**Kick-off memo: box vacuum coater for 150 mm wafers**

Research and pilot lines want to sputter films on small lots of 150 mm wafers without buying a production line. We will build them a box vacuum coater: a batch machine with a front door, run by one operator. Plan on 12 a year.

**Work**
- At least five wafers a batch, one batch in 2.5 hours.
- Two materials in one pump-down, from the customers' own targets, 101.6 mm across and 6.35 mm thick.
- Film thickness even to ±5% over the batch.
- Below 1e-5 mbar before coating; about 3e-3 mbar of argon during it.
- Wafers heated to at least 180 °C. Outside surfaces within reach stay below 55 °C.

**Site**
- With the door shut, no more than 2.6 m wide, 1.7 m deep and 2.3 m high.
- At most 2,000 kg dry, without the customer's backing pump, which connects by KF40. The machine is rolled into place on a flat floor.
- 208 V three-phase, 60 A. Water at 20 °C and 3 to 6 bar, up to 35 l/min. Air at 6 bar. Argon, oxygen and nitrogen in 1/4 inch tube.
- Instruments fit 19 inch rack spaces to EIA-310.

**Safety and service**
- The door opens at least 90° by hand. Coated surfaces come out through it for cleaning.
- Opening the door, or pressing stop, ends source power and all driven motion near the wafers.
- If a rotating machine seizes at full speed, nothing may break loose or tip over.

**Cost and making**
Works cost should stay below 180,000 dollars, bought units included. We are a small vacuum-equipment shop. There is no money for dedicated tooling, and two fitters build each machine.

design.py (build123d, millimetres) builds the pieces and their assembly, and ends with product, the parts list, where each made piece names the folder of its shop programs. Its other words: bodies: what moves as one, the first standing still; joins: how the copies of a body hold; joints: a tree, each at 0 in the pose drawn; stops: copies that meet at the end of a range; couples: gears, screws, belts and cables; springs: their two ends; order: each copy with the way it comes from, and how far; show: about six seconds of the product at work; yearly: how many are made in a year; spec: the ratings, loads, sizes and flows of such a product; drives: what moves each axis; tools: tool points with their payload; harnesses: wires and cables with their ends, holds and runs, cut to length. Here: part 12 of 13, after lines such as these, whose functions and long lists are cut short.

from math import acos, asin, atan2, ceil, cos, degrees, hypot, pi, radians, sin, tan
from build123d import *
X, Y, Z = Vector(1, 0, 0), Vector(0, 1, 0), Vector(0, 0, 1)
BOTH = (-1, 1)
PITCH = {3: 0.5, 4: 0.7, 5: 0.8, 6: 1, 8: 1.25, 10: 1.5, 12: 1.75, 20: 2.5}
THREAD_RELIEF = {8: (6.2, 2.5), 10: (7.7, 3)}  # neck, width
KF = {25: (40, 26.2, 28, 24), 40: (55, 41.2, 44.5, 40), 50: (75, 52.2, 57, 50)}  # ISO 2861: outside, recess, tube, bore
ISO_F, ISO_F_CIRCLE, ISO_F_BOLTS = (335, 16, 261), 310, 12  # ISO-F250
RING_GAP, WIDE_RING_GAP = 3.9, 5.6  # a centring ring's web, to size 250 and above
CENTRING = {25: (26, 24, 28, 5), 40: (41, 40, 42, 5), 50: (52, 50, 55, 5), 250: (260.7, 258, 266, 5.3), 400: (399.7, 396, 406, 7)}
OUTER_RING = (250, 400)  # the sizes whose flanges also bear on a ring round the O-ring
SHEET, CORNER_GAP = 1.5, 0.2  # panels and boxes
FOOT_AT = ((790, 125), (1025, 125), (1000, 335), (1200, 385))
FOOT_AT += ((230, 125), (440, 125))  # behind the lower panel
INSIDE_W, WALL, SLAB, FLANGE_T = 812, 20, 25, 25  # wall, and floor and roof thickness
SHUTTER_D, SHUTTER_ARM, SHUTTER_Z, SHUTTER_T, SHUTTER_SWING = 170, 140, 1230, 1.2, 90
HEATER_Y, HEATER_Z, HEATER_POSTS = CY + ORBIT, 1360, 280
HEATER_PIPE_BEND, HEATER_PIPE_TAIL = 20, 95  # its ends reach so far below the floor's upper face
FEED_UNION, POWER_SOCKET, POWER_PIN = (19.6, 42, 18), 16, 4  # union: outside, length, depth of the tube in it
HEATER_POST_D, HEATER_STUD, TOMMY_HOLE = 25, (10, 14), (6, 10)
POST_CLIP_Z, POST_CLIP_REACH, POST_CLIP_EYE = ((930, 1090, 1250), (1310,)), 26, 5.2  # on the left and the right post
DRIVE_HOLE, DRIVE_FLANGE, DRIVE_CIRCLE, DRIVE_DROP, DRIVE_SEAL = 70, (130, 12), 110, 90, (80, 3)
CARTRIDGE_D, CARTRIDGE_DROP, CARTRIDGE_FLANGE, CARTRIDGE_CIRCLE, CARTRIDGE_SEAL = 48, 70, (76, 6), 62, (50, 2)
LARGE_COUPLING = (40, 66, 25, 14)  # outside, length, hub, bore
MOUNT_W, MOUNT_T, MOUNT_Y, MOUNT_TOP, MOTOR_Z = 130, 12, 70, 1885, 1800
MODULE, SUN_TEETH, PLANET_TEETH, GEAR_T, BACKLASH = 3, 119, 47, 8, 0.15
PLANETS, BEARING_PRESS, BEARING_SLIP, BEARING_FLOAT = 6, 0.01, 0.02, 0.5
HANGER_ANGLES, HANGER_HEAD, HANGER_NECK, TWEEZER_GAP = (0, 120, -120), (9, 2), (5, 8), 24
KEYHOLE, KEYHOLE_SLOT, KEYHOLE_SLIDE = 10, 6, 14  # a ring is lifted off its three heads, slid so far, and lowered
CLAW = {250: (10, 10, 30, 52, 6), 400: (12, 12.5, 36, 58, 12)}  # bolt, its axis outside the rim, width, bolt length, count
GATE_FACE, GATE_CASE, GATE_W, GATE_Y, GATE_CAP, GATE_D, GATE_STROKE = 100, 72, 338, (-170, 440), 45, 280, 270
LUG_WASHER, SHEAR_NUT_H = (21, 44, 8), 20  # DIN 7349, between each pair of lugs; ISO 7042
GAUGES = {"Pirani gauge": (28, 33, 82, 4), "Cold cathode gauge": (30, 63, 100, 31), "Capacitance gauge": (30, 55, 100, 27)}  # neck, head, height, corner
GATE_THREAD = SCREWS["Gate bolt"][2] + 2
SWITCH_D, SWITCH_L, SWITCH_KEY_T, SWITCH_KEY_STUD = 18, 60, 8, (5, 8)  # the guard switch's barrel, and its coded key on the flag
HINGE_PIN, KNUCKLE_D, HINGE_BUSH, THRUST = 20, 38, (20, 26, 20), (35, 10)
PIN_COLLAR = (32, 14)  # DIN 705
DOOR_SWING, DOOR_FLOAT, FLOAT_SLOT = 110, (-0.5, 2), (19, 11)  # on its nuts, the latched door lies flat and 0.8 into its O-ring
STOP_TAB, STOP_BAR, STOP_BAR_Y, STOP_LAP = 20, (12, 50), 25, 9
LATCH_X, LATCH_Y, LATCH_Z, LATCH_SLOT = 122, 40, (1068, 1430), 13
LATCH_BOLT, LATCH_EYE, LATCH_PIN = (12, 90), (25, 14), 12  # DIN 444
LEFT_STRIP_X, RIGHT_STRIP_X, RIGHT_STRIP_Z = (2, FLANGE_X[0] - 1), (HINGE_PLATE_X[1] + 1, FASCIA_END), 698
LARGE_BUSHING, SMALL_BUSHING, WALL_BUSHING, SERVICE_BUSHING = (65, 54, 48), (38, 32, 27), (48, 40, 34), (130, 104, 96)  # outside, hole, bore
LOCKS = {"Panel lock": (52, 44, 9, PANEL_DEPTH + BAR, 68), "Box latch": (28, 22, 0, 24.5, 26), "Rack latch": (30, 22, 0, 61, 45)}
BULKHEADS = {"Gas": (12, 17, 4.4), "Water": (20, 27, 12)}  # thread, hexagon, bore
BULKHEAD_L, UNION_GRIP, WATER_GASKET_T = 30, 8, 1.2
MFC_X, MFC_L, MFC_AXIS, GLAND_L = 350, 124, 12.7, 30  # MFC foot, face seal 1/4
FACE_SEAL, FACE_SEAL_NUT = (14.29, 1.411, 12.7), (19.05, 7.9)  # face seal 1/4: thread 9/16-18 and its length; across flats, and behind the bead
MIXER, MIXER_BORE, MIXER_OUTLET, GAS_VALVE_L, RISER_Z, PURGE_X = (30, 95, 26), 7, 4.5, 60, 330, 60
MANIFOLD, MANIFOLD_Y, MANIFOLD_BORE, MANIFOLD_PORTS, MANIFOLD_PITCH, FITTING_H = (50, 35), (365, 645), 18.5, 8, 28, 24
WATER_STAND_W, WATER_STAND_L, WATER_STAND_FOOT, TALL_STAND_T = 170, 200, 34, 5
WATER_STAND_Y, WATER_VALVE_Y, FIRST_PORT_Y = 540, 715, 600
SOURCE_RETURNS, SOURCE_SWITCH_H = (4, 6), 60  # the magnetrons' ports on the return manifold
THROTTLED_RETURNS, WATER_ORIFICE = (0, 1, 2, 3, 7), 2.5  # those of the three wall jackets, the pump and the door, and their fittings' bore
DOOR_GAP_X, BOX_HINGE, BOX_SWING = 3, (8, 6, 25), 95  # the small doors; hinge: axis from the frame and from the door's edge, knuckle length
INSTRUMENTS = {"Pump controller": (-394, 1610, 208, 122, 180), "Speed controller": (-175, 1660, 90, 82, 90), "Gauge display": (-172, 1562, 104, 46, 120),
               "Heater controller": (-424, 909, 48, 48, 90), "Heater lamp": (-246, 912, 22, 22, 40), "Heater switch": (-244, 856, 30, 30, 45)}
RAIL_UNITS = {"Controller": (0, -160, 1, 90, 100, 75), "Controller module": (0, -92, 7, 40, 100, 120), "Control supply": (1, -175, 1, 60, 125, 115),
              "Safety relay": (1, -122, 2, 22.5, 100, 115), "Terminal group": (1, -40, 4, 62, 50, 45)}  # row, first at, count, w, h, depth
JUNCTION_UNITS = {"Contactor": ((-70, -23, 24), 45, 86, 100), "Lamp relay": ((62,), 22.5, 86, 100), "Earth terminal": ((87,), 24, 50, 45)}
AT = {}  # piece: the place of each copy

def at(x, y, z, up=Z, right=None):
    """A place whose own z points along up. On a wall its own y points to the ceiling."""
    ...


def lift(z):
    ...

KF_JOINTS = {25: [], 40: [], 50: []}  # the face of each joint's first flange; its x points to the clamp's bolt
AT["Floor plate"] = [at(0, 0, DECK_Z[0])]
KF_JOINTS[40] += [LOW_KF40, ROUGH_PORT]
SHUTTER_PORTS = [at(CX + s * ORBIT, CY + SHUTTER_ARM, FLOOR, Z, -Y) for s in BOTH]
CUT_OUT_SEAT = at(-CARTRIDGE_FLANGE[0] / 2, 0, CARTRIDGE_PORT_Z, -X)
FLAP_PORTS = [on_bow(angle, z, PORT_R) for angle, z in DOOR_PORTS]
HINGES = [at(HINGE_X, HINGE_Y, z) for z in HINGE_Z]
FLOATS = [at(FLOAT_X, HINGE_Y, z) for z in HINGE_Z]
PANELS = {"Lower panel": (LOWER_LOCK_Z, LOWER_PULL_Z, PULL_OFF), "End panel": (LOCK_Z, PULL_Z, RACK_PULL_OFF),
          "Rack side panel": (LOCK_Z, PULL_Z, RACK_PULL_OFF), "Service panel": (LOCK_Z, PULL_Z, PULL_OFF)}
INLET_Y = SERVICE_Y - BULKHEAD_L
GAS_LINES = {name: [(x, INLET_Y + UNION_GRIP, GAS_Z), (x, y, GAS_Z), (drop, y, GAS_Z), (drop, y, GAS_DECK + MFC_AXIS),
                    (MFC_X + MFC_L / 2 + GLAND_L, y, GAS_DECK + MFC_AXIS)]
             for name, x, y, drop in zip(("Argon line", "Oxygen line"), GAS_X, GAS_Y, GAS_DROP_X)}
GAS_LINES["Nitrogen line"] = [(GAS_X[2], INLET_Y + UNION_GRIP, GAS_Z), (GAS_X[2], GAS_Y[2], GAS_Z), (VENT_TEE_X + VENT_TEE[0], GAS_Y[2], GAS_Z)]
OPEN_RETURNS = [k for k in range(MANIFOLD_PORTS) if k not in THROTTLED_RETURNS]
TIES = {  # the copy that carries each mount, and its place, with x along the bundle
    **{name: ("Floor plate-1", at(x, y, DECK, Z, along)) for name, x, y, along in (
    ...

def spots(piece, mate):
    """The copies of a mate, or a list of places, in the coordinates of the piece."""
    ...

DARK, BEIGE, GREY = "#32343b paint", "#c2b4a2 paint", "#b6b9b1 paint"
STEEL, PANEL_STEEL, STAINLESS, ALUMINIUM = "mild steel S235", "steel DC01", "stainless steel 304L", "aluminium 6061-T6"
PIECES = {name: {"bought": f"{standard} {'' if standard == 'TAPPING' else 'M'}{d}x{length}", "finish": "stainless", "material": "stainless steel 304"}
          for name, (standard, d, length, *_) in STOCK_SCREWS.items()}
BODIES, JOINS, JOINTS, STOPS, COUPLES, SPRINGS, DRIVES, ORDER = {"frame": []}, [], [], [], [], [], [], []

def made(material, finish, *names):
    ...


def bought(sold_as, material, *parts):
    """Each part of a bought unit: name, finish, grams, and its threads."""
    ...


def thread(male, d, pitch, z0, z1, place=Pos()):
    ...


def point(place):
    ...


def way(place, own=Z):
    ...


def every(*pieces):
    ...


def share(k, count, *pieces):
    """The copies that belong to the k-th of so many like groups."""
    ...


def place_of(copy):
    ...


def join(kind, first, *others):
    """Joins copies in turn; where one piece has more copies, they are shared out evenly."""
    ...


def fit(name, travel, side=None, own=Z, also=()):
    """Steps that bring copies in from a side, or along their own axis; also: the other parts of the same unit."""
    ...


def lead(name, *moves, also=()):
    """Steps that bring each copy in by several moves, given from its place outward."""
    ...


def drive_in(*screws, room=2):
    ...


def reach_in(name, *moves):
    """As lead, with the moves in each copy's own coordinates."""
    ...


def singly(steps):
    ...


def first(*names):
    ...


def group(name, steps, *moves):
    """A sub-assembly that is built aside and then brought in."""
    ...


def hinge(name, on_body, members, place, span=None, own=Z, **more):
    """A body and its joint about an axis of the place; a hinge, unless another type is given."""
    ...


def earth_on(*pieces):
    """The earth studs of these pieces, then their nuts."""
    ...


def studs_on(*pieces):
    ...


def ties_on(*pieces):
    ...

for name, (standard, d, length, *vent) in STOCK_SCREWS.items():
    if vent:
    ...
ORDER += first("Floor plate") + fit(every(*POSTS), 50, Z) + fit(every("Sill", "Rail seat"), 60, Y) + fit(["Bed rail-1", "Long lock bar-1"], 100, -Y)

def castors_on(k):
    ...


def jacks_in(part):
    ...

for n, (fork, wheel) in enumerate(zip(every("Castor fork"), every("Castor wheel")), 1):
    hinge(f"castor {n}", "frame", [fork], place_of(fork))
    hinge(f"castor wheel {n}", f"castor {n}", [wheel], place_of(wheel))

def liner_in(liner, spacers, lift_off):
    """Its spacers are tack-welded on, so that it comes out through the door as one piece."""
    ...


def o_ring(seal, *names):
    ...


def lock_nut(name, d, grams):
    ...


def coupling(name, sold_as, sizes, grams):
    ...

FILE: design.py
bought("HN coaxial panel socket 5 kV 15 A, M16 x 1, PTFE sleeve, 4 mm spring plug", "brass, nickel plated",
       ("Power socket", "nickel", 50, thread(True, POWER_SOCKET, 1, 0, -8)))
PIECES["Heater post"]["threads"] = [thread(True, 10, PITCH[10], -THREAD_RELIEF[10][1], -HEATER_STUD[1])]
PIECES["Chamber floor"]["threads"] = [thread(False, 10, PITCH[10], 0, -HEATER_STUD[1] - 3, p) for p in spots("Chamber floor", "Heater post")]
join("weld", "Stalk", "Stalk head", "Stalk foot", "Shutter steady")  # TIG
join("braze", "Cathode lid", "Cathode", "Feed tube")
join("braze", "Reflector", "Heater pipe")
join("press", "Insulator", "Insulator cap")
join("magnet", "Pole plate", "Ring magnet", "Centre magnet")
join("clamp", "Lamp holder", "Lamp")
join("rests", "Lamp holder", "Lamp glass")
join("clamp", [post for post, heights in zip(every("Heater post"), POST_CLIP_Z) for _ in heights], "Post clip")
join("clamp", "Feed tube", "Feed clamp")
for tubes, union in (("Feed tube", "Feed union"), ("Crystal sensor", "Crystal union"), ("Heater pipe", "Heater union"),
                     ("Carrier feedthrough", "Cartridge union")):
    join("press", tubes, union)  # pushed on: an O-ring seals and a toothed collet grips
ORDER += fit("Heater post", 35) + [step for copy in every("Post clip") for step in fit(copy, round(HEATER_Z + 20 - place_of(copy).position.Z))]
ORDER += fit("Baseplate seal", 10) + lead("Pipe feedthrough", Z * 90, Y * -700)
ORDER += group("heater", first("Reflector") + fit("Heater pipe", 20, -Z) + fit("Lamp holder", 60) + drive_in("Lamp holder screw"),
               Z * (HEATER_PIPE_TAIL + 20), Y * -700)
ORDER += drive_in("Reflector screw", room=60) + fit("Lamp", 40) + lead("Lamp glass", Z * 30, Y * -700)
ORDER += fit("Shutter feedthrough", 90, also=["Shutter shaft"]) + fit(every("Crystal sensor", "Thermocouple"), 135)
ORDER += fit("Baseplate nut", 100) + fit(every("Crystal union", "Heater union"), 25)
ORDER += fit("Crystal oscillator", 140) + drive_in("Oscillator screw", room=130)
ORDER += fit("Shutter post", 40) + drive_in("Post set screw")
ORDER += fit(every("Small coupling hub")[1::2], 20, -Z) + fit("Small coupling spider", 20, -Z)
for k, side in enumerate(("left", "right")):
    def own(*pieces):
        return share(k, 2, *pieces)

    ORDER += group(f"{side} actuator", first(own("Actuator bracket")) + fit(own("Actuator case"), 30, -Z, also=["Actuator shaft"])
                   + drive_in(own("Actuator screw")) + fit(own("Air throttle"), 10) + fit(own("Small coupling hub")[:1], 20), Z * -90)
    ORDER += [{"group": f"{side} stalk", "steps": first(own("Stalk")) + fit(own("Stalk head"), 20) + fit(own("Stalk foot"), 20, -Z)
               + fit(own("Shutter steady"), 30, Y)}]
    ORDER += [{"group": f"{side} magnets", "steps": first(own("Pole plate")) + fit(own("Ring magnet", "Centre magnet"), 20)}]
    ORDER += group(f"{side} magnetron", first(own("Cathode")) + fit(own("Cathode lid"), 20, -Z) + fit(own("Feed tube"), 20, -Z)
                   + fit(own("Cathode seal"), 520, -Z) + [{"put": [f"@{side} magnets"], "from": list(-Z), "travel": 530}] + drive_in(own("Cathode screw"))
                   + fit(own("Insulator seal")[:1], 520, -Z) + fit(own("Insulator"), 520, -Z) + drive_in(own("Insulator screw"))
                   + fit(own("Insulator cap"), 10) + fit(own("Insulator seal")[1:], 520, -Z)
                   + [{"put": [f"@{side} stalk"], "from": list(-Z), "travel": 520}] + singly(drive_in(own("Head screw"))) + fit(own("Stalk seal"), 130, -Z)
                   + fit(own("Target foil"), 20) + fit(own("Target"), 20) + fit(own("Target clamp"), 20) + drive_in(own("Target screw"))
                   + fit(own("Anode shield"), 90) + drive_in(own("Shield screw")), Z * 195, Y * -450)
    hinge(f"{side} shutter", "frame", own("Shutter shaft", "Shutter post", "Post set screw", "Shutter blade", "Shutter screw", "Small coupling hub",
                                          "Small coupling spider", "Small coupling screw", "Actuator shaft"),
          SHUTTER_PORTS[k], (0, SHUTTER_SWING), Z * -BOTH[k])
    DRIVES.append({"joint": f"{side} shutter", "by": own("Actuator case", "Actuator shaft"), "rated": 1.8, "peak": 2.2, "speed": 180, "brake": False})
ORDER += singly(drive_in("Actuator bracket screw", room=50)) + drive_in("Small coupling screw", room=8) + reach_in("Stalk screw", Z * 45, X * 30, Y * 60)
ORDER += fit("Shutter blade", 20) + drive_in("Shutter screw")
# From the front, under the bed rail
for piece, travel in (("Feed clamp", 20), ("Feed clamp screw", 22), ("Feed union", 25), ("Feed cover", 20), ("Feed cover screw", 20), ("Power socket", 45)):
    ORDER += [step for copy in every(piece) for step in lead(copy, Vector(way(place_of(copy))) * travel, Z * -110, Y * -400)]


# ---- Carrier drive
made(STAINLESS, "stainless", "Drive housing", "Sun gear", "Carrier hub", "Planet housing", "Planet spindle", "Planet sleeve", "Gear spacer", "Spider", "Hanger",
     "Wafer ring")
made(ALUMINIUM, "aluminium", "Mount foot", "Mount upright", "Mount shelf", "Carrier")
made("phosphor bronze", "bronze", "Planet gear")
o_ring(DRIVE_SEAL, "Drive seal")
o_ring(CARTRIDGE_SEAL, "Cartridge seal")
for ring in ("inner", "outer"):  # the planets' bearings run in the vacuum: open and dry-lubricated
    PIECES[f"Planet bearing {ring}"] = {"bought": "BEARING 6000", "material": "stainless steel 440C", "finish": "stainless"}
lock_nut("Spindle nut", 8, 8)
bought("stainless slotted spring pin 8 x 45", "stainless spring steel 301", ("Hub pin", "stainless", 10))
bought("rotary vacuum feedthrough, magnetic fluid, water cooled, flanged cartridge 48, cross-drilled shaft 25, 30 N m", "stainless steel 304",
       ("Carrier feedthrough", "stainless", 900, thread(False, 4, PITCH[4], 0, -9, CUT_OUT_SEAT)), ("Drive shaft", "stainless", 660))
bought("DC gear motor 90 V, 60 W, 60:1, 30 rpm, 11 N m", "steel and aluminium",
       ("Motor case", "black paint", 5200, *[thread(False, 6, 1, -MOUNT_T, -28, p) for p in spots("Motor case", "Motor screw")],
        *[thread(False, 6, 1, 0, -12, p) for p in spots("Motor case", "Motor stay")]),
       ("Motor shaft", "steel", 95))
coupling("Large coupling", "jaw coupling with set screw hubs, 40 x 66, both bores 14, 17 N m", LARGE_COUPLING, 235)
bought("spacer sleeve 6.4 x 14 x 20", "aluminium", ("Motor stay", "aluminium", 7))
bought("silicon wafer 150", "silicon", ("Wafer", "#5c6070 plastic", 27))
PIECES["Wafer"]["prop"] = True
join("weld", "Mount upright", "Mount shelf")  # TIG
join("press", "Drive shaft", "Hub pin")
join("press", "Carrier hub", "Hub pin")  # spring pins are sold 0.5 over their holes; drawn as fitted
join("press", "Planet housing", every("Planet bearing outer")[1::2])
join("rests", "Hanger", "Wafer ring")
join("rests", "Wafer ring", "Wafer")
ORDER += fit("Drive seal", 20) + group("feedthrough", first("Drive housing") + fit("Cartridge seal", 20) + fit("Carrier feedthrough", 170, also=["Drive shaft"])
                                       + drive_in("Cartridge screw"), Z * 320)
ORDER += fit("Large coupling hub-1", 40) + fit("Large coupling spider", 30)
ORDER += group("motor", first("Mount upright") + fit("Mount shelf", 20, -Y) + fit("Mount foot", 20, Y) + drive_in("Mount bolt")
               + fit("Motor case", 100, also=["Motor shaft"]) + drive_in("Motor screw")
               + fit("Motor stay", 50, Z) + drive_in("Stay screw") + ties_on("Motor case") + fit("Large coupling hub-2", 40), Z * 200)
ORDER[-2:-2] = drive_in(every("Roof screw")[:6])
ORDER += drive_in(every("Roof screw")[6:], "Large coupling screw") + lead("Sun gear", Z * -70, Y * -500) + drive_in("Sun screw")
ORDER += fit(every("Lamp cut-out", "Cartridge union"), 25) + lead("Carrier hub", Z * -58, Y * -400) + fit("Hub pin", 60)
PLANET_BEARINGS = every("Planet bearing outer")
ORDER += group("planetary", first("Carrier") + fit(PLANET_BEARINGS[::2], 20, also=["Planet bearing inner"]) + fit("Planet housing", 20)
               + drive_in("Planet housing screw") + fit("Planet spindle", 90, -Z) + fit("Planet sleeve", 80)
               + fit(PLANET_BEARINGS[1::2], 50, also=["Planet bearing inner"]) + fit("Gear spacer", 40) + fit("Planet gear", 30)
               + fit("Gear nut", 20), Z * -40, Y * -650)
ORDER += drive_in("Carrier screw")
hinge("carrier", "frame", every("Drive shaft", "Large coupling hub", "Large coupling spider", "Large coupling screw", "Motor shaft",
                                "Carrier hub", "Hub pin", "Carrier", "Carrier screw",
                                "Planet housing", "Planet housing screw", "Planet bearing outer"), AT["Drive shaft"][0])
DRIVES.append({"joint": "carrier", "by": every("Motor case", "Motor shaft"), "rated": 11, "peak": 17, "speed": 180, "brake": False})
for k in range(PLANETS):
    def own(*pieces):
        return share(k, PLANETS, *pieces)

    hinge(f"planet {k + 1}", "carrier", own("Planet spindle", "Planet bearing inner", "Planet sleeve", "Gear spacer", "Planet gear", "Gear nut",
                                            "Spider", "Spider nut", "Hanger", "Hanger screw", "Wafer ring", "Wafer"),
          AT["Planet spindle"][k])
    COUPLES.append({"follows": f"planet {k + 1}", "drive": "carrier", "ratio": SUN_TEETH / PLANET_TEETH, "between": [*own("Planet gear"), "Sun gear-1"]})
for k in range(PLANETS):
    ring, hangers, spider, screws, nut, wafer = (
        share(k, PLANETS, piece) for piece in ("Wafer ring", "Hanger", "Spider", "Hanger screw", "Spider nut", "Wafer"))
    ORDER += group(f"holder {k + 1}", first(spider) + fit(hangers, 10, -Z) + drive_in(screws), Z * -55, Y * -700) + fit(nut, 60)
    ORDER += group(f"ring {k + 1}", first(ring) + fit(wafer, 10), Z * (HANGER_HEAD[1] + 1), Vector(way(AT["Wafer"][k], -X)) * KEYHOLE_SLIDE, Z * -18,
                   Y * -700)
ORDER += liner_in("Roof liner", share(2, 5, "Liner spacer"), 20) + lead(share(2, 5, "Liner screw"), Z * -45, Y * -700)


# ---- Pumping line and gauges
made(STAINLESS, "stainless", "Reducer plate", "Reducer tube", "Reducer flange", "Torque lug", "Spare port cover", "Foreline block", "Foreline stay")
for dn, ring, seal in ((25, 7.6, 3.8), (40, 6, 5.4), (50, 18, 6.9), (250, 140, 35), (400, 370, 90)):
    sold_as = f"{'KF' if dn in KF else 'ISO'}{dn} centring ring, 304, with FKM O-ring {CENTRING[dn][2]} x {CENTRING[dn][3]}"
    bought(sold_as, "stainless steel 304", (f"Centring ring {dn}", "stainless", ring))
    bought(sold_as, "rubber FKM", (f"Centring seal {dn}", "black rubber", seal))
    if dn in OUTER_RING:
        bought(sold_as, "aluminium", (f"Outer ring {dn}", "aluminium", 47 if dn == 250 else 270))
for dn, grams in ((25, 26), (40, 33), (50, 42)):
    bought(f"wing nut clamp for KF{dn} flanges", "aluminium", (f"KF clamp {dn}", "aluminium", grams))
    bought(f"wing nut clamp for KF{dn} flanges", "zinc steel", (f"KF clamp bolt {dn}", "zinc steel", 14))
PIECES["Lapped clamp 50"] = PIECES["KF clamp 50"]
CLAMP_HALVES = {dn: every(f"KF clamp {dn}") for dn in KF}  # two for each joint
CLAMP_HALVES[50][2:2] = every("Lapped clamp 50")
for dn, (d, *_) in CLAW.items():
    bought(f"double claw clamp M{d} for ISO-K{dn} flanges", "zinc steel", (f"Claw clamp {dn}", "zinc steel", 8 * d),
           (f"Counter claw {dn}", "zinc steel", 4 * d))
bought("vacuum gate valve ISO-F250, air driven, three positions with adjustable throttle stop, end switches", "aluminium",
       ("Gate valve body", "aluminium", 24000, *[thread(False, 10, 1.5, -ISO_F[1] - RING_GAP, -GATE_THREAD, p) for p in spots("Gate valve body", "Gate bolt")]),
       ("Gate valve gate", "aluminium", 4500), ("Gate valve actuator", "aluminium", 3000))
for name in ("Gate bolt", "Shear bolt"):  # class 10.9
    PIECES[name] |= {"material": "bolt steel 23MnB4", "finish": "zinc steel"}
bought("all-metal self-locking nut ISO 7042 M20, class 10", "zinc steel", ("Shear nut", "zinc steel", 68, thread(False, 20, PITCH[20], 0, SHEAR_NUT_H)))
bought("heavy washer DIN 7349, 21 x 44 x 8", "stainless steel 304", ("Lug washer", "stainless", 74))
TURBOPUMP = "turbomolecular pump ISO-F250, 1900 l/s, KF40 backing, motor 750 W with side-mounted drive"
bought(TURBOPUMP, "stainless steel 304", ("Turbopump case", "stainless", 12000))
bought(TURBOPUMP, "aluminium", ("Turbopump foot", "#4b4a48 paint", 19000), ("Turbopump drive", "#1c62a8 paint", 1900), ("Turbopump rotor", "aluminium", 5700))
bought("slim bellows-sealed poppet valve, right-angled, KF40 ports, 52 mm body, air to open", "stainless steel 304", ("Angle valve body", "stainless", 440),
       ("Angle valve actuator", "aluminium", 361))
bought("vacuum angle valve KF25, air to open", "stainless steel 304", ("Vent valve", "stainless", 278))
bought("vacuum nipple KF40, 160 long", "stainless steel 304", ("Roughing nipple", "stainless", 400))
bought("corrugated vacuum line KF40, 500 long, bent as laid", "stainless steel 316", ("Foreline hose", "stainless", 310))
bought("vacuum flange with weld stub KF40, 30 long", STAINLESS, ("Weld flange", "stainless", 90))
bought("KF blank flange KF40, stainless", "stainless steel 304", ("Blank flange", "stainless", 77))
bought("overpressure relief valve KF40, spring loaded, opens at 50 mbar", "stainless steel 304", ("Relief valve", "stainless", 195))
bought("adapter KF25 to 6 mm push-in fitting", "stainless steel 304", ("Vent adapter", "stainless", 75))
bought("power feedthrough KF25 with 12 mm neck, two alumina-sleeved pins 15 A 1 kV, M17 socket", "stainless steel 304",
       ("Lamp feedthrough", "stainless", 95))
for gauge, sold_as, grams in zip(GAUGES, ("Pirani transmitter KF25, 24 V, side socket", "cold cathode transmitter KF25, 24 V, side socket",
                                          "capacitance manometer KF25, 0.1 mbar, 24 V, side socket"), (114, 604, 344)):
    bought(sold_as, "stainless steel 304", (gauge, "stainless", grams))
join("weld", "Reducer tube", "Reducer plate", "Reducer flange")  # TIG
join("weld", every("Pump port flange", "Reducer plate"), "Torque lug")
join("weld", "Foreline block", every("Weld flange")[:3], "Gauge flange", "Purge gland", "Foreline stay")
join("weld", "Spare port cover", "Weld flange-4")


def ring_on(dn, *numbers):
    return fit([f"Centring ring {dn}-{n}" for n in numbers], 12, also=[f"Centring seal {dn}", *[f"Outer ring {dn}"] * (dn in OUTER_RING)])


def clamp_on(dn, *numbers, along=0):
    """The two halves from their sides, then the bolt; where it is tight they come along the port first."""
    steps = []
    for n in numbers:
        parts = reach_in(CLAMP_HALVES[dn][2 * n - 2:2 * n], Y * (22 if dn == 50 else 33)) + reach_in(f"KF clamp bolt {dn}-{n}", X * 15)
        steps += [{**step, "path": [*step["path"], way(KF_JOINTS[dn][n - 1], Z * along)]} if along else step for step in parts]
    return steps


CLAMPED = {25: (("Small stub-1", "Pirani gauge-1"), ("Small stub-2", "Cold cathode gauge-1"), ("Small stub-3", "Capacitance gauge-1"),
                ("Small stub-4", "Vent valve-1"),
                ("Small stub-5", "Lamp feedthrough-1"), ("Vent valve-1", "Vent adapter-1"), ("Small stub-6", "Pirani gauge-2")),
           40: (("Large stub-1", "Relief valve-1"), ("Large stub-2", "Roughing nipple-1"), ("Weld flange-4", "Blank flange-1"),
                ("Roughing nipple-1", "Angle valve body-1"),
                ("Angle valve body-1", "Weld flange-1"), ("Turbopump foot-1", "Angle valve body-2"), ("Angle valve body-2", "Foreline hose-1"),
                ("Weld flange-3", "Foreline hose-1")),
           50: tuple(zip(every("Door stub"), every("Star feedthrough", "Barrel feedthrough", "Viewport flange")))}
for dn, pairs in CLAMPED.items():
    join("clamp", CLAMP_HALVES[dn], *map(list, zip(*pairs)))
for dn, fixed, held in ((400, "Pump port flange", "Reducer plate"), (250, "Spare port", "Spare port cover")):
    join("clamp", fixed, f"Counter claw {dn}")
    join("clamp", held, f"Claw clamp {dn}")
ORDER += ring_on(400, 1) + group("gate valve", first("Reducer tube") + fit("Reducer plate", 20, X) + fit("Reducer flange", 20, -X)
                                 + fit(share(1, 2, "Torque lug"), 20, own=X) + ring_on(250, 2)
                                 + fit("Gate valve body", 30, also=["Gate valve gate", "Gate valve actuator"]) + singly(drive_in(share(0, 2, "Gate bolt"))),
                                 X * -150, Z * 900)
CLAW_WAYS = {n: Y * 120 for n in (1, 2)} | {CLAW[400][4] - n: Y * -120 for n in (0, 1)}  # those behind the chamber flange come along the rim
for n, side in (CLAW_WAYS | dict.fromkeys(range(3, CLAW[400][4] - 1), X * 60)).items():
    ORDER += reach_in(f"Counter claw 400-{n}", Z * -3, side) + reach_in(f"Claw clamp 400-{n}", Z * 32, side, Z * -12)
ORDER += fit(every("Lug washer", "Shear nut"), 70, own=X) + reach_in("Shear bolt", Z * 57, X * 70, Z * -50)
ORDER += ring_on(250, 1, 3) + lead("Turbopump case", X * -30, Y * 750, also=["Turbopump foot", "Turbopump drive", "Turbopump rotor"])
ORDER += singly(drive_in(share(1, 2, "Gate bolt")))
ORDER += group("spare cover", first("Spare port cover") + fit("Weld flange-4", 20, Y), Y * 100) + reach_in("Counter claw 250", Z * -3, X * 40)
ORDER += fit("Claw clamp 250", 60)
ORDER += ring_on(40, 1, 2, 3) + fit(every("Blank flange", "Roughing nipple"), 20) + fit("Relief valve", 20)
ORDER += ring_on(40, 4) + fit("Angle valve body-1", 20, also=["Angle valve actuator"]) + clamp_on(40, 1, 2, 3, 4) + ring_on(40, 5, 6)
ORDER += group("foreline", first("Foreline block") + fit(every("Weld flange")[:3] + every("Gauge flange", "Purge gland"), 20, own=-Z)
               + fit("Foreline stay", 20, -X) + ring_on(40, 8) + fit("Foreline hose", 20, -Y) + clamp_on(40, 8)
               + fit("Centring ring 40-7", 12, -X, also=["Centring seal 40"])
               + fit("Angle valve body-2", 20, also=["Angle valve actuator"]) + clamp_on(40, 7), Z * -250, Y * 600) + clamp_on(40, 5, 6)
ORDER += ring_on(25, 1, 2, 3, 4, 7) + fit("Centring ring 25-5", 40, also=["Centring seal 25"])
ORDER += fit(every(*GAUGES), 120) + fit("Vent valve", 120, Y)
ORDER += fit("Lamp feedthrough", 100)
ORDER += ring_on(25, 6) + fit("Vent adapter", 15) + clamp_on(25, 1, 2, 3, 4, 6, 7) + clamp_on(25, 5, along=60)
ORDER += liner_in("Floor liner", "Floor liner spacer", 20) + drive_in("Floor liner screw")  # once the lamps are wired
hinge("gate", "frame", every("Gate valve gate"), AT["Gate valve body"][0] * lift(GATE_FACE / 2), (0, GATE_STROKE), Y, type="slide")
hinge("pump rotor", "frame", every("Turbopump rotor"), AT["Turbopump rotor"][0])
DRIVES += [{"joint": "gate", "by": ["Gate valve actuator-1", "Gate valve gate-1"], "rated": 800, "peak": 880, "speed": 70, "brake": False},
           {"joint": "pump rotor", "by": ["Turbopump foot-1", "Turbopump rotor-1"], "rated": 0.25, "peak": 0.4, "speed": 189000, "brake": False}]


# ---- Door, hinges and latches
DOOR_WELDMENT = ("Door flange", "Door shell", "Door jacket", "Door end", "Door baffle", "Door sill", "Door bar", "Door rib", "Door lug", "Long door lug",
                 "Door gusset", "Liner boss", "Door handle", "Spring plate", "Switch flag", "Top jacket frame", "Top jacket cover", "Door stub", "Water jumper")
LINK = ("Knuckle", "Link web", "Link lever", "Stop tab")
made(STAINLESS, "stainless", *DOOR_WELDMENT, *LINK, "Door liner", "Hinge lug", "Stop bar", "Hinge pin", "Window flap", "Flap hub", "Latch clevis", "Latch knob")
bought("O-ring FKM 75, cord 7, 1070 inside", "rubber FKM", ("Door seal", "black rubber", 240))
bought("weld adapter 3/8 NPT female", "stainless steel 316", ("Door inlet", "stainless", 110))
bought("compression tube adapter, 1/2 inch stub to 3/8 inch tube", "stainless steel 316", ("Tube adapter", "stainless", 55))
bought("low sight glass in a KF50 flange, 12 high, 46 clear, fused borosilicate", "stainless steel 304", ("Viewport flange", "stainless", 130))
bought("low sight glass in a KF50 flange, 12 high, 46 clear, fused borosilicate", "glass", ("Viewport glass", "clear", 17))
bought("hand rotary feedthrough KF50, shaft 6, friction seal, star knob", "stainless steel 304", ("Star feedthrough", "stainless", 210),
       ("Star knob", "black plastic", 70))
bought("hand rotary feedthrough KF50, shaft 6, friction brake, barrel knob", "stainless steel 304", ("Barrel feedthrough", "stainless", 230),
       ("Barrel knob", "black anodised", 140))
bought("sintered bronze bush 20 x 26 x 20", "sintered bronze", ("Hinge bush", "bronze", 29))
bought("banded thrust ball bearing, bore 20, 35 x 10", "bearing steel 100Cr6", ("Thrust bearing seat", "ground steel", 15),
       ("Thrust bearing race", "ground steel", 24))
bought("shaft circlip DIN 471 20 x 1.2, groove 19 x 1.3", "spring steel", ("Hinge circlip", "stainless", 1.3))
bought("set collar DIN 705 A, 20 x 32 x 14, tapped M6", "stainless steel 303",
       ("Pin collar", "stainless", 52, thread(False, 6, PITCH[6], HINGE_PIN / 2, PIN_COLLAR[0] / 2, at(0, 0, PIN_COLLAR[1] / 2, Y))))
bought("compression spring 3.5 x 22 x 115, 15 N/mm", "stainless spring steel 301", ("Door spring", "stainless", 65))
bought("stainless slotted spring pin 12 x 32", "stainless spring steel 301", ("Latch pin", "stainless", 18))
bought("eye bolt DIN 444 M12 x 90", "stainless steel 316", ("Latch bolt", "stainless", 100, thread(True, 12, PITCH[12], 50, LATCH_BOLT[1], at(0, 0, 0, -Y))))
lock_nut("Spring nut", 10, 13)
join("weld", "Door flange", "Door shell", "Door jacket", "Door end", "Door sill", "Door bar", "Door rib", "Door lug", "Long door lug")  # TIG
join("weld", "Door shell", "Door end", "Door baffle", "Door stub", "Liner boss")
join("weld", "Door gusset", "Door end", every("Door sill", "Door bar"))
join("weld", "Door sill", "Long door lug")
join("weld", "Door jacket", "Door end", "Door stub", "Door inlet", "Door elbow-1", "Door baffle")  # by laser through to the baffles
join("weld", "Door handle", "Door rib-2", "Door rib-3")
for upright in ("Spring plate", share(1, 2, "Stop bar")):
    join("weld", upright, "Door lug", every("Long door lug", "Door bar"))
join("weld", "Door bar", "Switch flag")
join("weld", "Top jacket frame", "Door end-2", "Top jacket cover")
join("weld", "Top jacket cover", "Door elbow-2", "Door elbow-3")
join("crimp", "Tube adapter", "Water jumper", every("Door elbow")[:2])  # compression fittings, whose nuts swage a ferrule onto the tube
join("weld", "Window flap", "Flap hub")
join("weld", "Link web", "Knuckle", "Link lever")
join("weld", "Stop tab", "Knuckle")
join("press", "Knuckle", "Hinge bush")  # sold as s7, 0.045 over the bore; drawn as fitted
join("snap", "Hinge pin", "Hinge circlip")
join("press", "Latch clevis", "Latch pin")


def pin_in(n):
    """A hinge pin gets its collar and drops through lugs and knuckle."""
    return group(f"pin {n}", first(f"Hinge pin-{n}") + fit(f"Pin collar-{n}", 30) + drive_in(every("Collar set screw")[n - 1]), Z * 230)

for k in range(2):
    def own(*pieces):
        return share(k, 2, *pieces)

    ORDER += fit(f"Thrust bearing seat-{k + 1}", 60, -Y, also=["Thrust bearing race"])
    ORDER += group(f"link {k + 1}", first(own("Link web")) + fit(own("Knuckle"), 150) + fit(own("Link lever"), 20, -Y) + fit(own("Stop tab"), 20, own=X)
                   + fit(own("Hinge bush"), 30), Y * -100)
    ORDER += pin_in(k + 1) + fit(f"Thrust bearing seat-{k + 3}", 20, Z, also=["Thrust bearing race"])
    ORDER += [{"group": f"flap {k + 1}", "steps": first(own("Window flap")) + fit(own("Flap hub"), 20)}]
ORDER += [{"group": "jumper", "steps": first("Water jumper") + fit("Tube adapter", 30, own=-Z) + fit(every("Door elbow")[:2], 30, own=-X)}]
ORDER += group("door", first("Door flange") + fit("Door end", 30, -Y) + fit("Door shell", 220, -Y) + fit("Door baffle", 30, -Y) + fit("Door jacket", 220, -Y)
               + fit("Door stub", 40, own=-Z) + fit("Liner boss", 20)
               + fit(every("Door sill", "Door bar"), 220, -Y) + fit(every("Door rib", "Door lug", "Long door lug"), 220, -Y)
               + fit(share(1, 2, "Stop bar"), 100, X) + fit(every("Door handle", "Spring plate"), 120, -Y)
               + fit(every("Switch flag", "Top jacket frame"), 40, Z) + fit("Switch key", 20) + fit("Top jacket cover", 40)
               + fit("Door gusset", 40, own=Y) + fit(["Door elbow-3", "Door inlet-1"], 30) + [{"put": ["@jumper"], "from": list(-Y), "travel": 200}]
               + fit("Door liner", 250, Y) + drive_in("Door liner screw") + ring_on(50, 1, 2, 3, 4) + fit("Viewport flange", 20, also=["Viewport glass"])
               + fit("Star feedthrough", 110, also=["Star knob"]) + fit("Barrel feedthrough", 110, also=["Barrel knob"]) + clamp_on(50, 1, 2, 3, 4, along=80)
               + [{"put": [f"@flap {k + 1}"], "from": way(port, -Z), "travel": 30} for k, port in enumerate(FLAP_PORTS)] + drive_in("Flap set screw", room=15)
               + fit("Door seal", 20, Y), X * -(STOP_LAP + 1) - Y, Y * -54, X * -15, Y * -300)
ORDER += pin_in(3) + pin_in(4) + fit("Hinge circlip", 20, -Z) + fit("Door spring", 60, -Y) + drive_in("Spring rod") + fit("Spring nut", 30)
ORDER += fit("Latch bolt", 50, -X) + lead("Latch pin", Z * 40, X * -50, Y * -300) + fit("Latch knob", 40)
LATCH_REACH = Vector(LATCH_X - LEFT_STRIP_X[1], LATCH_Y)
LATCH_SWING = round(degrees(atan2(LATCH_REACH.X, LATCH_REACH.Y) - asin(LATCH_BOLT[0] / 2 / LATCH_REACH.length)), 1)  # until the bolt lies on the fascia's edge
KNOBS_LOOSE = {"lower knob": 720, "upper knob": 720}
UNLATCHED = {"lower latch": LATCH_SWING, "upper latch": LATCH_SWING}
KNOB_TURNS = ceil((LATCH_BOLT[1] - LATCH_Y - FLANGE_T) / PITCH[12])

for k, name in enumerate(("lower", "upper")):
    hinge(f"{name} latch", "frame", [f"Latch bolt-{k + 1}"], AT["Latch bolt"][k], (0, LATCH_SWING), -Z, after={f"{name} knob": 720},
          holds_by=[f"Latch knob-{k + 1}", "Door flange-1"])
    hinge(f"{name} knob", f"{name} latch", [f"Latch knob-{k + 1}"], AT["Latch knob"][k], (0, 360 * KNOB_TURNS), type="screw", pitch=PITCH[12], comes_out=True)
    STOPS += [{"joint": f"{name} latch", "at": LATCH_SWING, "between": [f"Latch bolt-{k + 1}", "Left strip-1"]}]
    SPRINGS += [{"copy": f"Door spring-{k + 1}", "from": ["door float", point(AT["Door spring"][k])], "to": ["door", point(AT["Link lever"][k])]}]
hinge("door", "frame", every(*LINK, "Hinge bush", "Thrust bearing race", "Spring rod", "Spring nut", "Door spring"), HINGES[0],
      (0, DOOR_SWING), after=KNOBS_LOOSE | UNLATCHED,
      holds_by=["Latch knob-1", "Door flange-1"])  # the swing bolts clamp it shut; unlatched, it swings freely by hand
hinge("door float", "door", every(*DOOR_WELDMENT, "Door liner", "Door liner screw", "Door seal", "Door elbow", "Tube adapter", "Door inlet", "Viewport flange",
                                  "Viewport glass", "Star feedthrough", "Barrel feedthrough", "Centring ring 50", "Centring seal 50", "KF clamp 50",
                                  "Lapped clamp 50", "KF clamp bolt 50", "Switch key")
      + share(1, 2, "Hinge pin", "Pin collar", "Collar set screw", "Hinge circlip", "Thrust bearing seat", "Stop bar"), FLOATS[0], DOOR_FLOAT,
      after=KNOBS_LOOSE | UNLATCHED | {"door": 30})
for k, (name, unit) in enumerate((("left flap", "Star"), ("right flap", "Barrel"))):
    hinge(name, "door float", [f"{unit} knob-1", *share(k, 2, "Window flap", "Flap hub", "Flap set screw")], FLAP_PORTS[k],
          holds_by=every(f"{unit} feedthrough", f"{unit} knob"))
STOPS += [{"joint": "door", "at": 0, "between": ["Door flange-1", "Chamber flange-1"]},
          {"joint": "door", "at": DOOR_SWING, "between": ["Stop tab-1", "Stop bar-1"]},
          {"joint": "door float", "at": DOOR_FLOAT[0], "between": ["Spring plate-1", "Spring nut-1"]},
          {"joint": "door float", "at": DOOR_FLOAT[1], "between": ["Stop tab-2", "Stop bar-3"]}]


# ---- Fascias and panels
RIGHT_STRIPS = ("Lower right strip", "Right strip", "Upper right strip")
made(STEEL, DARK, "Left fascia", "Right fascia", "Left strip", *RIGHT_STRIPS, "Fascia tab", "Strip tab", "End plate")
made(PANEL_STEEL, DARK, *PANELS, "Patch plate", "Panel tab")
made("acetal (POM)", "white plastic", "Slotted holder")
bought("flanged weld pin 6 x 12", STEEL, ("Panel pin", "steel", 4))
bought("panel retaining grommet for a 6 mm pin, hole 10", "rubber EPDM", ("Panel grommet", "black rubber", 0.6))
for name, (_, hole, _), grams in (("Large bushing", LARGE_BUSHING, 35), ("Small bushing", SMALL_BUSHING, 8), ("Wall bushing", WALL_BUSHING, 7),
                                  ("Service bushing", SERVICE_BUSHING, 70)):
    bought(f"snap bushing for a {hole} mm hole", "PA6", (name, "black plastic", grams))
GUARD_SWITCH = "coded RFID safety switch M18 with its key, two self-testing outputs, PL e, 24 V, plug M12"
bought(GUARD_SWITCH, "brass, nickel plated", ("Door switch", "nickel", 60, thread(True, SWITCH_D, 1, -5, -48)))
bought(GUARD_SWITCH, "PA6", ("Switch key", "black plastic", 4, thread(True, SWITCH_KEY_STUD[0], PITCH[5], 0, -SWITCH_KEY_STUD[1])))
bought("sensor nut M18 x 1", "brass, nickel plated", ("Switch nut", "nickel", 8, thread(False, SWITCH_D, 1, 0, 4)))
bought("snap-in recessed pull 120 x 60", "ABS", ("Pull", "#34363c plastic", 30))
for lock, sold_as, finish in zip(LOCKS, ("recessed cam lock 19 x 40, cam 68, keyed alike", "quarter-turn latch 22, slotted, cam 26",
                                         "quarter-turn latch 22 with lever handle, cam 45"), ("chrome", "chrome", "black plastic")):
    hole = LOCKS[lock][1]
    bought(sold_as, "zinc die-cast", (f"{lock} barrel", "#2c2e33 plastic", 50, thread(True, hole, 1.5, 0, -12)), (f"{lock} plug", finish, 40),
           (f"{lock} cam", "zinc steel", 20))
for nut, (_, hole, *_) in zip(("Panel lock nut", "Latch nut"), LOCKS.values()):
    bought(f"lock barrel nut M{hole} x 1.5", "zinc die-cast", (nut, "zinc steel", 8, thread(False, hole, 1.5, 0, 5)))
join("weld", ["Long lock bar-1", "Long lock bar-1", "Front right post-1", "Back post-2", "Rack rear post-1", "Rack front post-1"], "Panel pin")  # stud welds
join("weld", every(*PANELS)[:3], "Panel tab")  # spot welds
join("snap", "Right fascia", "Large bushing")
join("snap", "Right strip", "Small bushing")
join("snap", "Service panel", "Service bushing")
join("snap", every(*PANELS), "Pull")
join("weld", "Service panel", "Patch plate")  # spot welds


def lock_in(lock, n=1):
    return fit(f"{lock} barrel-{n}", 80, also=[f"{lock} plug"]) + fit(every(f"{lock} nut")[n - 1], 70) + fit(f"{lock} cam-{n}", 20, own=-Z)


def panel_steps(k):
    tabs = fit(share(k, 3, "Panel tab"), 20, own=-Z) + fit(share(k, 3, "Panel grommet"), 20, own=-Z)
    holder = fit("Slotted holder", 20) + drive_in("Holder screw") if k == 2 else []
    return first(list(PANELS)[k]) + tabs + fit(share(k, len(PANELS), "Pull"), 30) + holder + lock_in("Panel lock", k + 1)


ORDER += fit(every("Left fascia", "Right fascia"), 150, Z) + lead("Left strip", X * -30, Y * -200) + fit(every(*RIGHT_STRIPS), 200)
ORDER += drive_in("Fascia screw", "Strip screw") + fit(every("Large bushing", "Small bushing"), 20)
ORDER += fit("Switch nut-1", 30, Z) + fit("Door switch", 85, Y) + fit("Switch nut-2", 50)
for k, panel in enumerate(list(PANELS)[:3]):
    name = panel.lower()
    hinge(name, "frame", [f"{panel}-1", *share(k, len(PANELS), "Pull", "Panel lock barrel", "Panel lock nut"), *share(k, 3, "Panel tab", "Panel grommet")],
          AT[panel][0], (0, 60),
          type="slide", comes_out=True, holds_by=[f"Panel pin-{2 * k + 1}", f"Panel grommet-{2 * k + 1}"], after={f"{name} lock": 90})
    hinge(f"{name} lock", name, share(k, len(PANELS), "Panel lock plug", "Panel lock cam"), AT["Panel lock plug"][k], (0, 90),
          holds_by=share(k, len(PANELS), "Panel lock barrel", "Panel lock plug"))
BODIES["rack side panel"] += every("Slotted holder", "Holder screw")
hinge("service panel lock", "frame", ["Panel lock plug-4", "Panel lock cam-4"], AT["Panel lock plug"][3], (0, 90),
      holds_by=["Panel lock barrel-4", "Panel lock plug-4"])


# ---- Gas, water and air
made("stainless steel 316L", "stainless", *GAS_LINES, "Gas mixer", "Mixer plug")
made(STEEL, DARK, "Gas stand", "Water stand", "Air stand", "Coupling tab")
made("brass C360", "brass", "Water manifold")
for (line, (d, _, _)), nut in zip(BULKHEADS.items(), ("Gas bulkhead nut", "Large bulkhead nut")):
    bought(f"bulkhead union M{d} x 1.5, {'1/4 inch compression ends' if line == 'Gas' else '1/2 inch tube to flat face'}", "stainless steel 316L",
           (f"{line} bulkhead", "stainless", 6 * d, thread(True, d, 1.5, 0, -BULKHEAD_L)))
    bought(f"bulkhead nut M{d} x 1.5", "stainless steel 316", (nut, "stainless", d - 5, thread(False, d, 1.5, 0, 6)))
bought("mass flow controller 1/4 face seal, 0.1 slm, 28.5 wide", "stainless steel 316",
       ("Flow controller", "stainless", 736, *[thread(True, *FACE_SEAL[:2], 49, MFC_L / 2, at(0, 0, MFC_AXIS, X * s)) for s in BOTH],
        *[thread(False, 4, 0.7, 0, 8, Pos(s * 34.5, s * 9)) for s in BOTH]))
bought("face seal gland 1/4 with female nut and gasket", "stainless steel 316L",
       ("Face seal gland", "stainless", 36, thread(False, *FACE_SEAL[:2], -FACE_SEAL[2], 0)))
MALE_FACE_SEAL = thread(True, *FACE_SEAL[:2], 0, FACE_SEAL[2])
bought("gas solenoid valve 24 V 4 W, normally shut, face seal 1/4, swivel nut to male end", "stainless steel 316L",
       ("Gas valve", "stainless", 220, MALE_FACE_SEAL, thread(False, *FACE_SEAL[:2], 0, FACE_SEAL[2], lift(GAS_VALVE_L))))
bought("flow restrictor, male face seal 1/4 to weld end, filter and ruby orifice 0.06, 40 sccm of nitrogen", "stainless steel 316L",
       ("Purge restrictor", "stainless", 28, MALE_FACE_SEAL))
bought("compression nut M12 x 1.5 with ferrules, 1/4 inch tube", "stainless steel 316",
       ("Gas union nut", "stainless", 12, thread(False, 12, 1.5, 0, UNION_GRIP)))
bought("push-in fitting 10 mm, M12 x 1.5", "brass, nickel plated", ("Water fitting", "nickel", 22, thread(True, 12, 1.5, -8, 0)))
bought(f"push-in fitting 10 mm with fixed orifice {WATER_ORIFICE}, M12 x 1.5", "brass, nickel plated",
       ("Orifice fitting", "nickel", 25, thread(True, 12, 1.5, -8, 0)))
WATER_THREADS = thread(True, 20, 1.5, -12, 0), thread(False, 20, 1.5, INLET_Y - 1 - WATER_VALVE_Y, INLET_Y + 10 - WATER_VALVE_Y)
bought("water solenoid valve DN12, 24 V 8 W, normally shut, swivel nut", "brass", ("Water valve", "brass", 620, *WATER_THREADS))
bought("water flow switch DN12, 20 l/min, reed contact, swivel nut", "brass", ("Flow switch", "brass", 480, *WATER_THREADS))
bought("water flow switch DN8, 3 l/min, reed contact, M12 x 1.5 with O-ring", "brass",
       ("Source flow switch", "brass", 190, thread(True, 12, 1.5, -8, 0), thread(False, 12, 1.5, SOURCE_SWITCH_H - 10, SOURCE_SWITCH_H)))
IN_LINE_THREADS = WATER_THREADS[0], thread(False, 20, 1.5, -14, 0, lift(WATER_VALVE_Y - MANIFOLD_Y[1]))
bought("water pressure reducer DN12, 16 bar in, set to 3 bar, M20 x 1.5 with O-ring", "brass", ("Water regulator", "brass", 560, *IN_LINE_THREADS))
bought("water check valve DN12, M20 x 1.5 with O-ring", "brass", ("Check valve", "brass", 260, *IN_LINE_THREADS))
bought("flat gasket 13 x 18.5 x 1.2", "rubber EPDM", ("Water gasket", "black rubber", 0.2))
bought("pneumatic valve island, three 5/2 and four 3/2 valves, spring return, 24 V, 6 mm ports, last two valves on their own feed with dump valve",
       "aluminium", ("Valve island", "#b8a894 plastic", 1330))
bought("weld tee 1/4 inch with a 6 mm push-in branch", "stainless steel 316L", ("Vent tee", "stainless", 30))
bought("dial pressure gauge 40 mm, 0 to 6 bar, M12 x 1.5", "stainless steel 304", ("Water gauge", "stainless", 90, thread(True, 12, 1.5, -8, 0)))
bought("sealing screw DIN 908 M20 x 1.5 with bonded seal", "stainless steel 304", ("Drain screw", "stainless", 38, thread(True, 20, 1.5, -12, 0)))
bought("self-sealing quick coupling DN6, bulkhead M20 x 1.5, for 10 mm hose", "brass, nickel plated",
       ("Door coupling", "black anodised", 85, thread(True, 20, 1.5, -14, 0)))
bought("compressed air filter regulator G1/4 with lock-out valve and dial, 8 mm push-in ports", "aluminium",
       ("Air regulator", "aluminium", 450, *[thread(False, 4, PITCH[4], -TALL_STAND_T, -13, p) for p in spots("Air regulator", "Regulator screw")]))
join("crimp", "Gas bulkhead", every("Argon line", "Oxygen line", "Nitrogen line"))  # compression fittings, whose nuts swage a ferrule onto the tube
join("weld", "Vent tee", "Nitrogen line", "Purge line")  # orbital TIG
join("weld", "Line gland", every("Argon line", "Oxygen line"))
join("weld", "Gas mixer", "Mixer plug", "Mixer gland", "Process gas line")
join("weld", "Purge line", "Purge restrictor")
join("weld", "Chamber floor", "Process gas line")  # on the vacuum side
ORDER += lead("Process gas line", Z * -45, Y * 100, Z * -60, Y * 300)
ORDER += group("gas", first("Gas mixer") + fit("Mixer plug", 10) + fit("Mixer gland", 20, X) + fit(every("Gas valve")[:2], 20)
               + fit("Flow controller", 30, X) + fit("Line gland", 20)
               + fit("Gas stand", 20, -Z) + drive_in("Gas part screw"), Y * 250)
ORDER += lead(every("Stand screw")[:2], Z * 30, Y * -800) + lead(every("Stand screw")[2:4], Z * 30, Y * 200)
ORDER += lead("Gas valve-3", X * 15, Z * -100, X * -40, Y * 500) + lead("Purge restrictor", X * 80, Z * -100, Y * 500)
ORDER += group("nitrogen", first("Vent tee") + fit("Nitrogen line", 20, X) + fit("Purge line", 20, -X), Z * -60, X * 100, Y * 400)
ORDER += lead("Oxygen line", Z * 200, Y * 200) + lead("Argon line", Y * 200) + fit("Gas union nut", 20)
ORDER += lead("Air stand", Y * 200) + drive_in(every("Stand screw")[8:]) + fit("Air regulator", 150) + drive_in("Regulator screw")
ORDER += group("service panel", panel_steps(3)[:1] + fit("Patch plate", 20) + panel_steps(3)[1:-1] + fit("Service bushing", 20), Y * 100)
ORDER += fit("Panel lock cam-4", 60, -Y) + drive_in("Service panel screw")
ORDER += fit("Gas bulkhead nut", 40, Z) + fit("Gas bulkhead", 40)
RETURN_FITTINGS = dict(zip(OPEN_RETURNS, every("Water fitting")[-len(OPEN_RETURNS):])) | dict(zip(THROTTLED_RETURNS, every("Orifice fitting")))
WATER_FITTINGS = {"supply": every("Water fitting")[:-len(OPEN_RETURNS)] + every("Water gauge"), "return": [RETURN_FITTINGS[k] for k in range(MANIFOLD_PORTS)]}
for k, (line, fittings) in enumerate(WATER_FITTINGS.items()):
    stand, manifold, screws, drain = (share(k, 2, piece) for piece in ("Water stand", "Water manifold", "Manifold screw", "Drain screw"))
    ORDER += group(f"water {line}", first(stand) + fit(manifold, 20) + drive_in(screws) + fit("Source flow switch", 15) * k + fit(fittings + drain, 15)
                   + fit(every("Water regulator", "Check valve")[k], 20) + fit(every("Water valve", "Flow switch")[k], 20)
                   + fit(every("Water gasket")[k], 20), Y * -800)
ORDER += drive_in(every("Stand screw")[4:8]) + lead("Water bulkhead nut", Z * 50, Y * -30, X * -250, Y * 200) + fit("Water bulkhead", 40)
ORDER += lead("Valve island", Z * 60, Y * 200) + drive_in("Island screw") + lead("Partition", X * -150, Z * 20, X * -50, Z * 30, Y * 750)
ORDER += drive_in("Partition screw", "Foreline stay screw") + ties_on("Partition", "Gate valve body")
for k in range(len(FOOT_AT)):
    ORDER += group(f"foot {k + 1}", first(f"Foot plate-{k + 1}") + fit(f"Foot post-{k + 1}", 20), Z * 110, X * -60, Y * -550)


# ---- Rack
RACK_POSTS = ("Rack rear post-1", "Rack front post-1", "Rack inner post-1", "Rack inner post-2")
made(STEEL, DARK, "Rack base", "Rack front post", "Rack rear post", "Rack inner post", "Rack side rail", "Rack sill", "Rack lock bar", "Rack rail",
     "Rack runner")
made(PANEL_STEEL, DARK, "Rack top", "Rack header", "Rack rear header", "Rack shelf", "Rack door")
made("aluminium 5052-H32", "#d9d6d0 paint", "Instrument panel", "Heater panel")
bought("pulsed DC magnetron supply 5 kW, 208 V three-phase, 3U, HN output", "steel and electronics", ("Magnetron supply", "#75787c paint", 28000),
       ("Supply keypad", "#3a3d42 plastic", 235))
for name, sold_as, finish, grams in (("Pump controller", "turbopump control unit, panel mount, 24 V", "black plastic", 1800),
                                     ("Speed controller", "DC motor speed controller 90 V 2 A, with brake relay and 100 ohm braking resistor, panel mount", "grey plastic", 500),
                                     ("Gauge display", "vacuum gauge display, three channels, 24 V, panel mount", "black plastic", 350),
                                     ("Heater controller", "PID temperature controller, 48 x 48 front, snap-in, SSR output", "light grey plastic", 150),
                                     ("Heater lamp", "square pilot lamp 24 V, snap-in", "#7a2a1c plastic", 12),
                                     ("Heater switch", "selector switch, two positions, snap-in", "black plastic", 35)):
    bought(sold_as, "PC-ABS V0", (name, finish, grams))
bought("emergency stop button 22 mm, 60 mm head, twist release, 2 NC", "PA6", ("Stop button body", "black plastic", 42, thread(True, 22, 1.5, -13, -0.5)),
       ("Stop button head", "#b3201a plastic", 24), ("Stop button nut", "grey plastic", 4, thread(False, 22, 1.5, 0, 6)))
bought("film thickness monitor, bench case, 24 V", "aluminium and electronics", ("Thickness monitor", "aluminium", 1200))
bought("folding monitor arm, VESA 75, with torque hinges", "aluminium", ("Arm base", "aluminium", 220), ("Upper arm", "aluminium", 300),
       ("Forearm", "aluminium", 330))
bought("concealed weld-on lift-off hinge 8 x 50, stop at 95 degrees", STEEL, ("Box hinge pin", "blackened steel", 16),
       ("Box hinge leaf", "blackened steel", 40))
join("weld", "Rack base", *RACK_POSTS, "Rack sill", every("Rack side rail")[::2])  # MIG
join("weld", "Rack top", *RACK_POSTS, every("Rack side rail")[1::2])
for k, post in enumerate(RACK_POSTS):
    join("weld", post, "Rack shelf", ("Rack rear header", "Rack header")[k % 2], every("Rack runner")[k // 2::2], share(k // 2, 2, "Rack side rail"))
join("weld", "Rack lock bar", *RACK_POSTS[:2])
join("weld", "Rack rail", list(RACK_POSTS[1::2]))
bought("blind rivet nut M5, reduced head, sheet 0.5-3, steel", "zinc steel", ("Arm nut", "zinc steel", 1.64, thread(False, 5, PITCH[5], -6.4, -11.9)))
join("crimp", "Rack front post", "Arm nut")
join("weld", "Rack inner post-1", share(0, 2, "Box hinge pin"))
join("weld", "Rack door", share(0, 2, "Box hinge leaf"))
join("snap", "Instrument panel", *list(INSTRUMENTS)[:3])
join("snap", "Heater panel", *list(INSTRUMENTS)[3:])
join("rests", "Rack shelf", "Thickness monitor")
ORDER += group("rack", first("Rack base") + studs_on("Rack base") + fit(list(RACK_POSTS), 30) + fit("Rack sill", 60, Z) + fit("Rack side rail", 60, Z)
               + fit("Rack lock bar", 40, -Y) + fit(every("Rack runner", "Rack shelf"), 800, X)
               + fit(every("Rack header", "Rack rear header"), 40) + fit("Rack rail", 30, X) + fit("Rack top", 20) + fit(share(0, 2, "Box hinge pin"), 20, -X)
               + fit(every("Panel pin")[4:], 20) + studs_on("Rack inner post") + castors_on(1) + jacks_in(slice(-1, None))
               + ties_on("Rack inner post", "Rack side rail", "Rack shelf")
               + fit("Stop button body", 60, also=["Stop button head"]) + lead("Stop button nut", X * -55, Z * -100)
               + fit(every("Magnetron supply", "Supply keypad"), 650)
               + fit(every("Instrument panel", "Heater panel"), 20) + drive_in("Rack screw") + fit(every(*INSTRUMENTS), 200) + fit("Thickness monitor", 550, X),
               Y * -400)
ORDER += lead(share(0, 2, "Rack bolt"), Y * -60, X * -100) + lead(share(1, 2, "Rack bolt"), Y * -60, X * -850) + fit("Arm nut", 20)
ORDER += fit("Arm base", 20, X, also=["Upper arm", "Forearm"]) + drive_in("Arm screw")
hinge("stop button", "frame", every("Stop button head"), AT["Stop button head"][0], (0, 5), -Z, type="slide",
      holds_by=every("Stop button body", "Stop button head"))
hinge("monitor arm", "frame", every("Upper arm"), AT["Upper arm"][0], (0, 150), -Z, holds_by=every("Arm base", "Upper arm"))
hinge("monitor elbow", "monitor arm", every("Forearm"), AT["Forearm"][0], (0, 180), -Z, after={"monitor arm": 90}, holds_by=every("Upper arm", "Forearm"))
hinge("rack door", "frame", every("Rack door", "Rack latch barrel", "Rack latch nut") + earth_on("Rack door") + share(0, 2, "Box hinge leaf"),
      AT["Box hinge pin"][0], (0, BOX_SWING), -Z, after={"rack latch": 90}, holds_by="hand")
hinge("rack latch", "rack door", every("Rack latch plug", "Rack latch cam"), AT["Rack latch plug"][0], (0, 90),
      holds_by=every("Rack latch barrel", "Rack latch plug"))
STOPS += [{"joint": "rack door", "at": BOX_SWING, "between": ["Box hinge leaf-1", "Box hinge pin-1"]}]


# ---- Electrical boxes
made(PANEL_STEEL, GREY, "Control box", "Control box end", "Control door", "Junction box", "Junction cover")
made("galvanised steel DX51D", "zinc steel", "Mounting plate")
made("acrylic", "clear", "Control window")
made("FR4", "green", "Interlock board")
LOAD_CENTRE = "load centre 208 V three-phase, 60 A main breaker, eight branch breakers, surface cover with door"
bought(LOAD_CENTRE, "steel", ("Breaker box", BEIGE, 7800), ("Breaker cover", BEIGE, 3500), ("Breaker door", BEIGE, 2400))
bought(LOAD_CENTRE, "bakelite", ("Breaker bus", "black plastic", 2500), ("Main breaker", "black plastic", 1100), ("Branch breaker", "black plastic", 330),
       ("Breaker latch", "#5d564c plastic", 20))
bought("snap-in knockout seal for a 28 mm hole", "zinc steel", ("Small hole seal", "zinc steel", 7))
bought("snap-in knockout seal for a 62 mm hole", "zinc steel", ("Large hole seal", "zinc steel", 28))
bought("conduit hanger 2 inch with bolt", "zinc steel", ("Conduit hanger", "zinc steel", 140))
PIECES |= {name: {"bought": sold_as, "material": "zinc steel", "finish": "zinc steel"}
           for name, sold_as in (("Clinch nut", "CLINCH M5"), ("Board standoff", "STANDOFF M3x12"))}
bought("DIN rail 35 x 7.5, 420 long", "zinc steel", ("Control rail", "zinc steel", 150))
bought("DIN rail 35 x 7.5, 200 long", "zinc steel", ("Junction rail", "zinc steel", 72))
bought("slotted wiring duct 40 x 60, 420 long, with lid", "PVC", ("Wire duct", "#6f7270 plastic", 160), ("Duct lid", "#6f7270 plastic", 45))
bought("isolating DC converter 24 V to 24 V, 50 W, open frame", "aluminium and electronics",
       ("Converter", "#6b6238 plastic", 380, *[thread(False, 4, PITCH[4], -SHEET, -11, p) for p in spots("Converter", "Converter screw")]))
for name, sold_as, finish, grams in (("Controller", "PLC processor with pluggable terminals, 6 in, 4 out, 90 wide, 24 V", "dark grey plastic", 380),
                                     ("Controller module", "PLC input and output module, 40 wide, 24 V", "white plastic", 220),
                                     ("Control supply", "DIN rail power supply 208 V to 24 V 5 A, current limited", "aluminium", 900),
                                     ("Safety relay", "PLC safety relay, 2 in, 3 out, 22.5 wide, 24 V", "yellow plastic", 180),
                                     ("Terminal group", "ten DIN rail terminals 4 mm2", "#d0642c plastic", 90),
                                     ("Contactor", "contactor 3-pole 32 A, coil 24 V DC 5 W", "light grey plastic", 450),
                                     ("Lamp relay", "DIN rail solid-state relay 240 V 20 A with heat sink, input 4 to 32 V", "black plastic", 220),
                                     ("Earth terminal", "three DIN rail earth terminals 6 mm2", "#8fb83a plastic", 60)):
    bought(sold_as, "PA6-GF30 V0", (name, finish, grams))
bought("self-adhesive cable tie mount 28 x 28", "PA6", ("Tie mount", "black plastic", 2.4))
join("glue", [copy for copy, _ in TIES.values()], "Tie mount")
join("press", "End plate", "End plate nut")  # clinched
bought("self-adhesive type plate 75 x 14", "aluminium", ("Type plate", "aluminium", 6))
join("glue", "End plate", "Type plate")
join("press", "Mounting plate", "Rail nut", "Board standoff")
join("snap", "End plate", "Wall bushing")
join("snap", "Breaker box", "Small hole seal", "Large hole seal")
join("snap", "Junction rail", *JUNCTION_UNITS)
for name, (row, *_) in RAIL_UNITS.items():
    join("snap", f"Control rail-{row + 1}", name)
join("weld", "Control box", "Control box end", share(1, 2, "Box hinge pin"))  # TIG
join("weld", "Control door", share(1, 2, "Box hinge leaf"))
join("glue", "Control door", "Control window")  # elastic
ORDER += group("end plate", first("End plate") + studs_on("End plate") + fit("End plate nut", 10) + ties_on("End plate"), X * -60)
ORDER += drive_in("End plate screw")
ORDER += fit("Breaker box", 30, also=["Breaker bus"])
ORDER += group("junction box", first("Junction box") + studs_on("Junction box"), X * -30)
ORDER += group("control box", first("Control box") + fit("Control box end", 30, own=-Z) + studs_on("Control box", "Control box end")
               + fit(share(1, 2, "Box hinge pin"), 20, -X), X * -30)
ORDER += drive_in("Box screw", "Post screw") + fit("Wall bushing", 20)
ORDER += fit(every("Main breaker", "Branch breaker"), 80) + fit("Plate spacer", 20)
ORDER += group("controls", first("Mounting plate") + fit("Rail nut", 10) + fit("Board standoff", 20, own=-Z) + fit(every("Control rail", "Wire duct"), 20)
               + drive_in("Rail screw") + fit("Interlock board", 20) + drive_in("Board screw") + fit(every(*RAIL_UNITS), 70), X * -220)
ORDER += drive_in("Mounting plate screw") + lead("Converter", Y * 3, X * -35, Y * 22, X * -200) + drive_in("Converter screw")
ORDER += fit("Junction rail", 160) + drive_in("Junction rail screw") + ties_on("Breaker box", "Junction box", "Control box") + fit(every(*JUNCTION_UNITS), 160)
DUCTS_OPEN = ORDER[-1]["put"][-1]
ORDER += fit("Duct lid", 150) + ties_on("Duct lid")
WIRED_AFTER = ORDER[-1]["put"][-1]  # then the machine is closed up
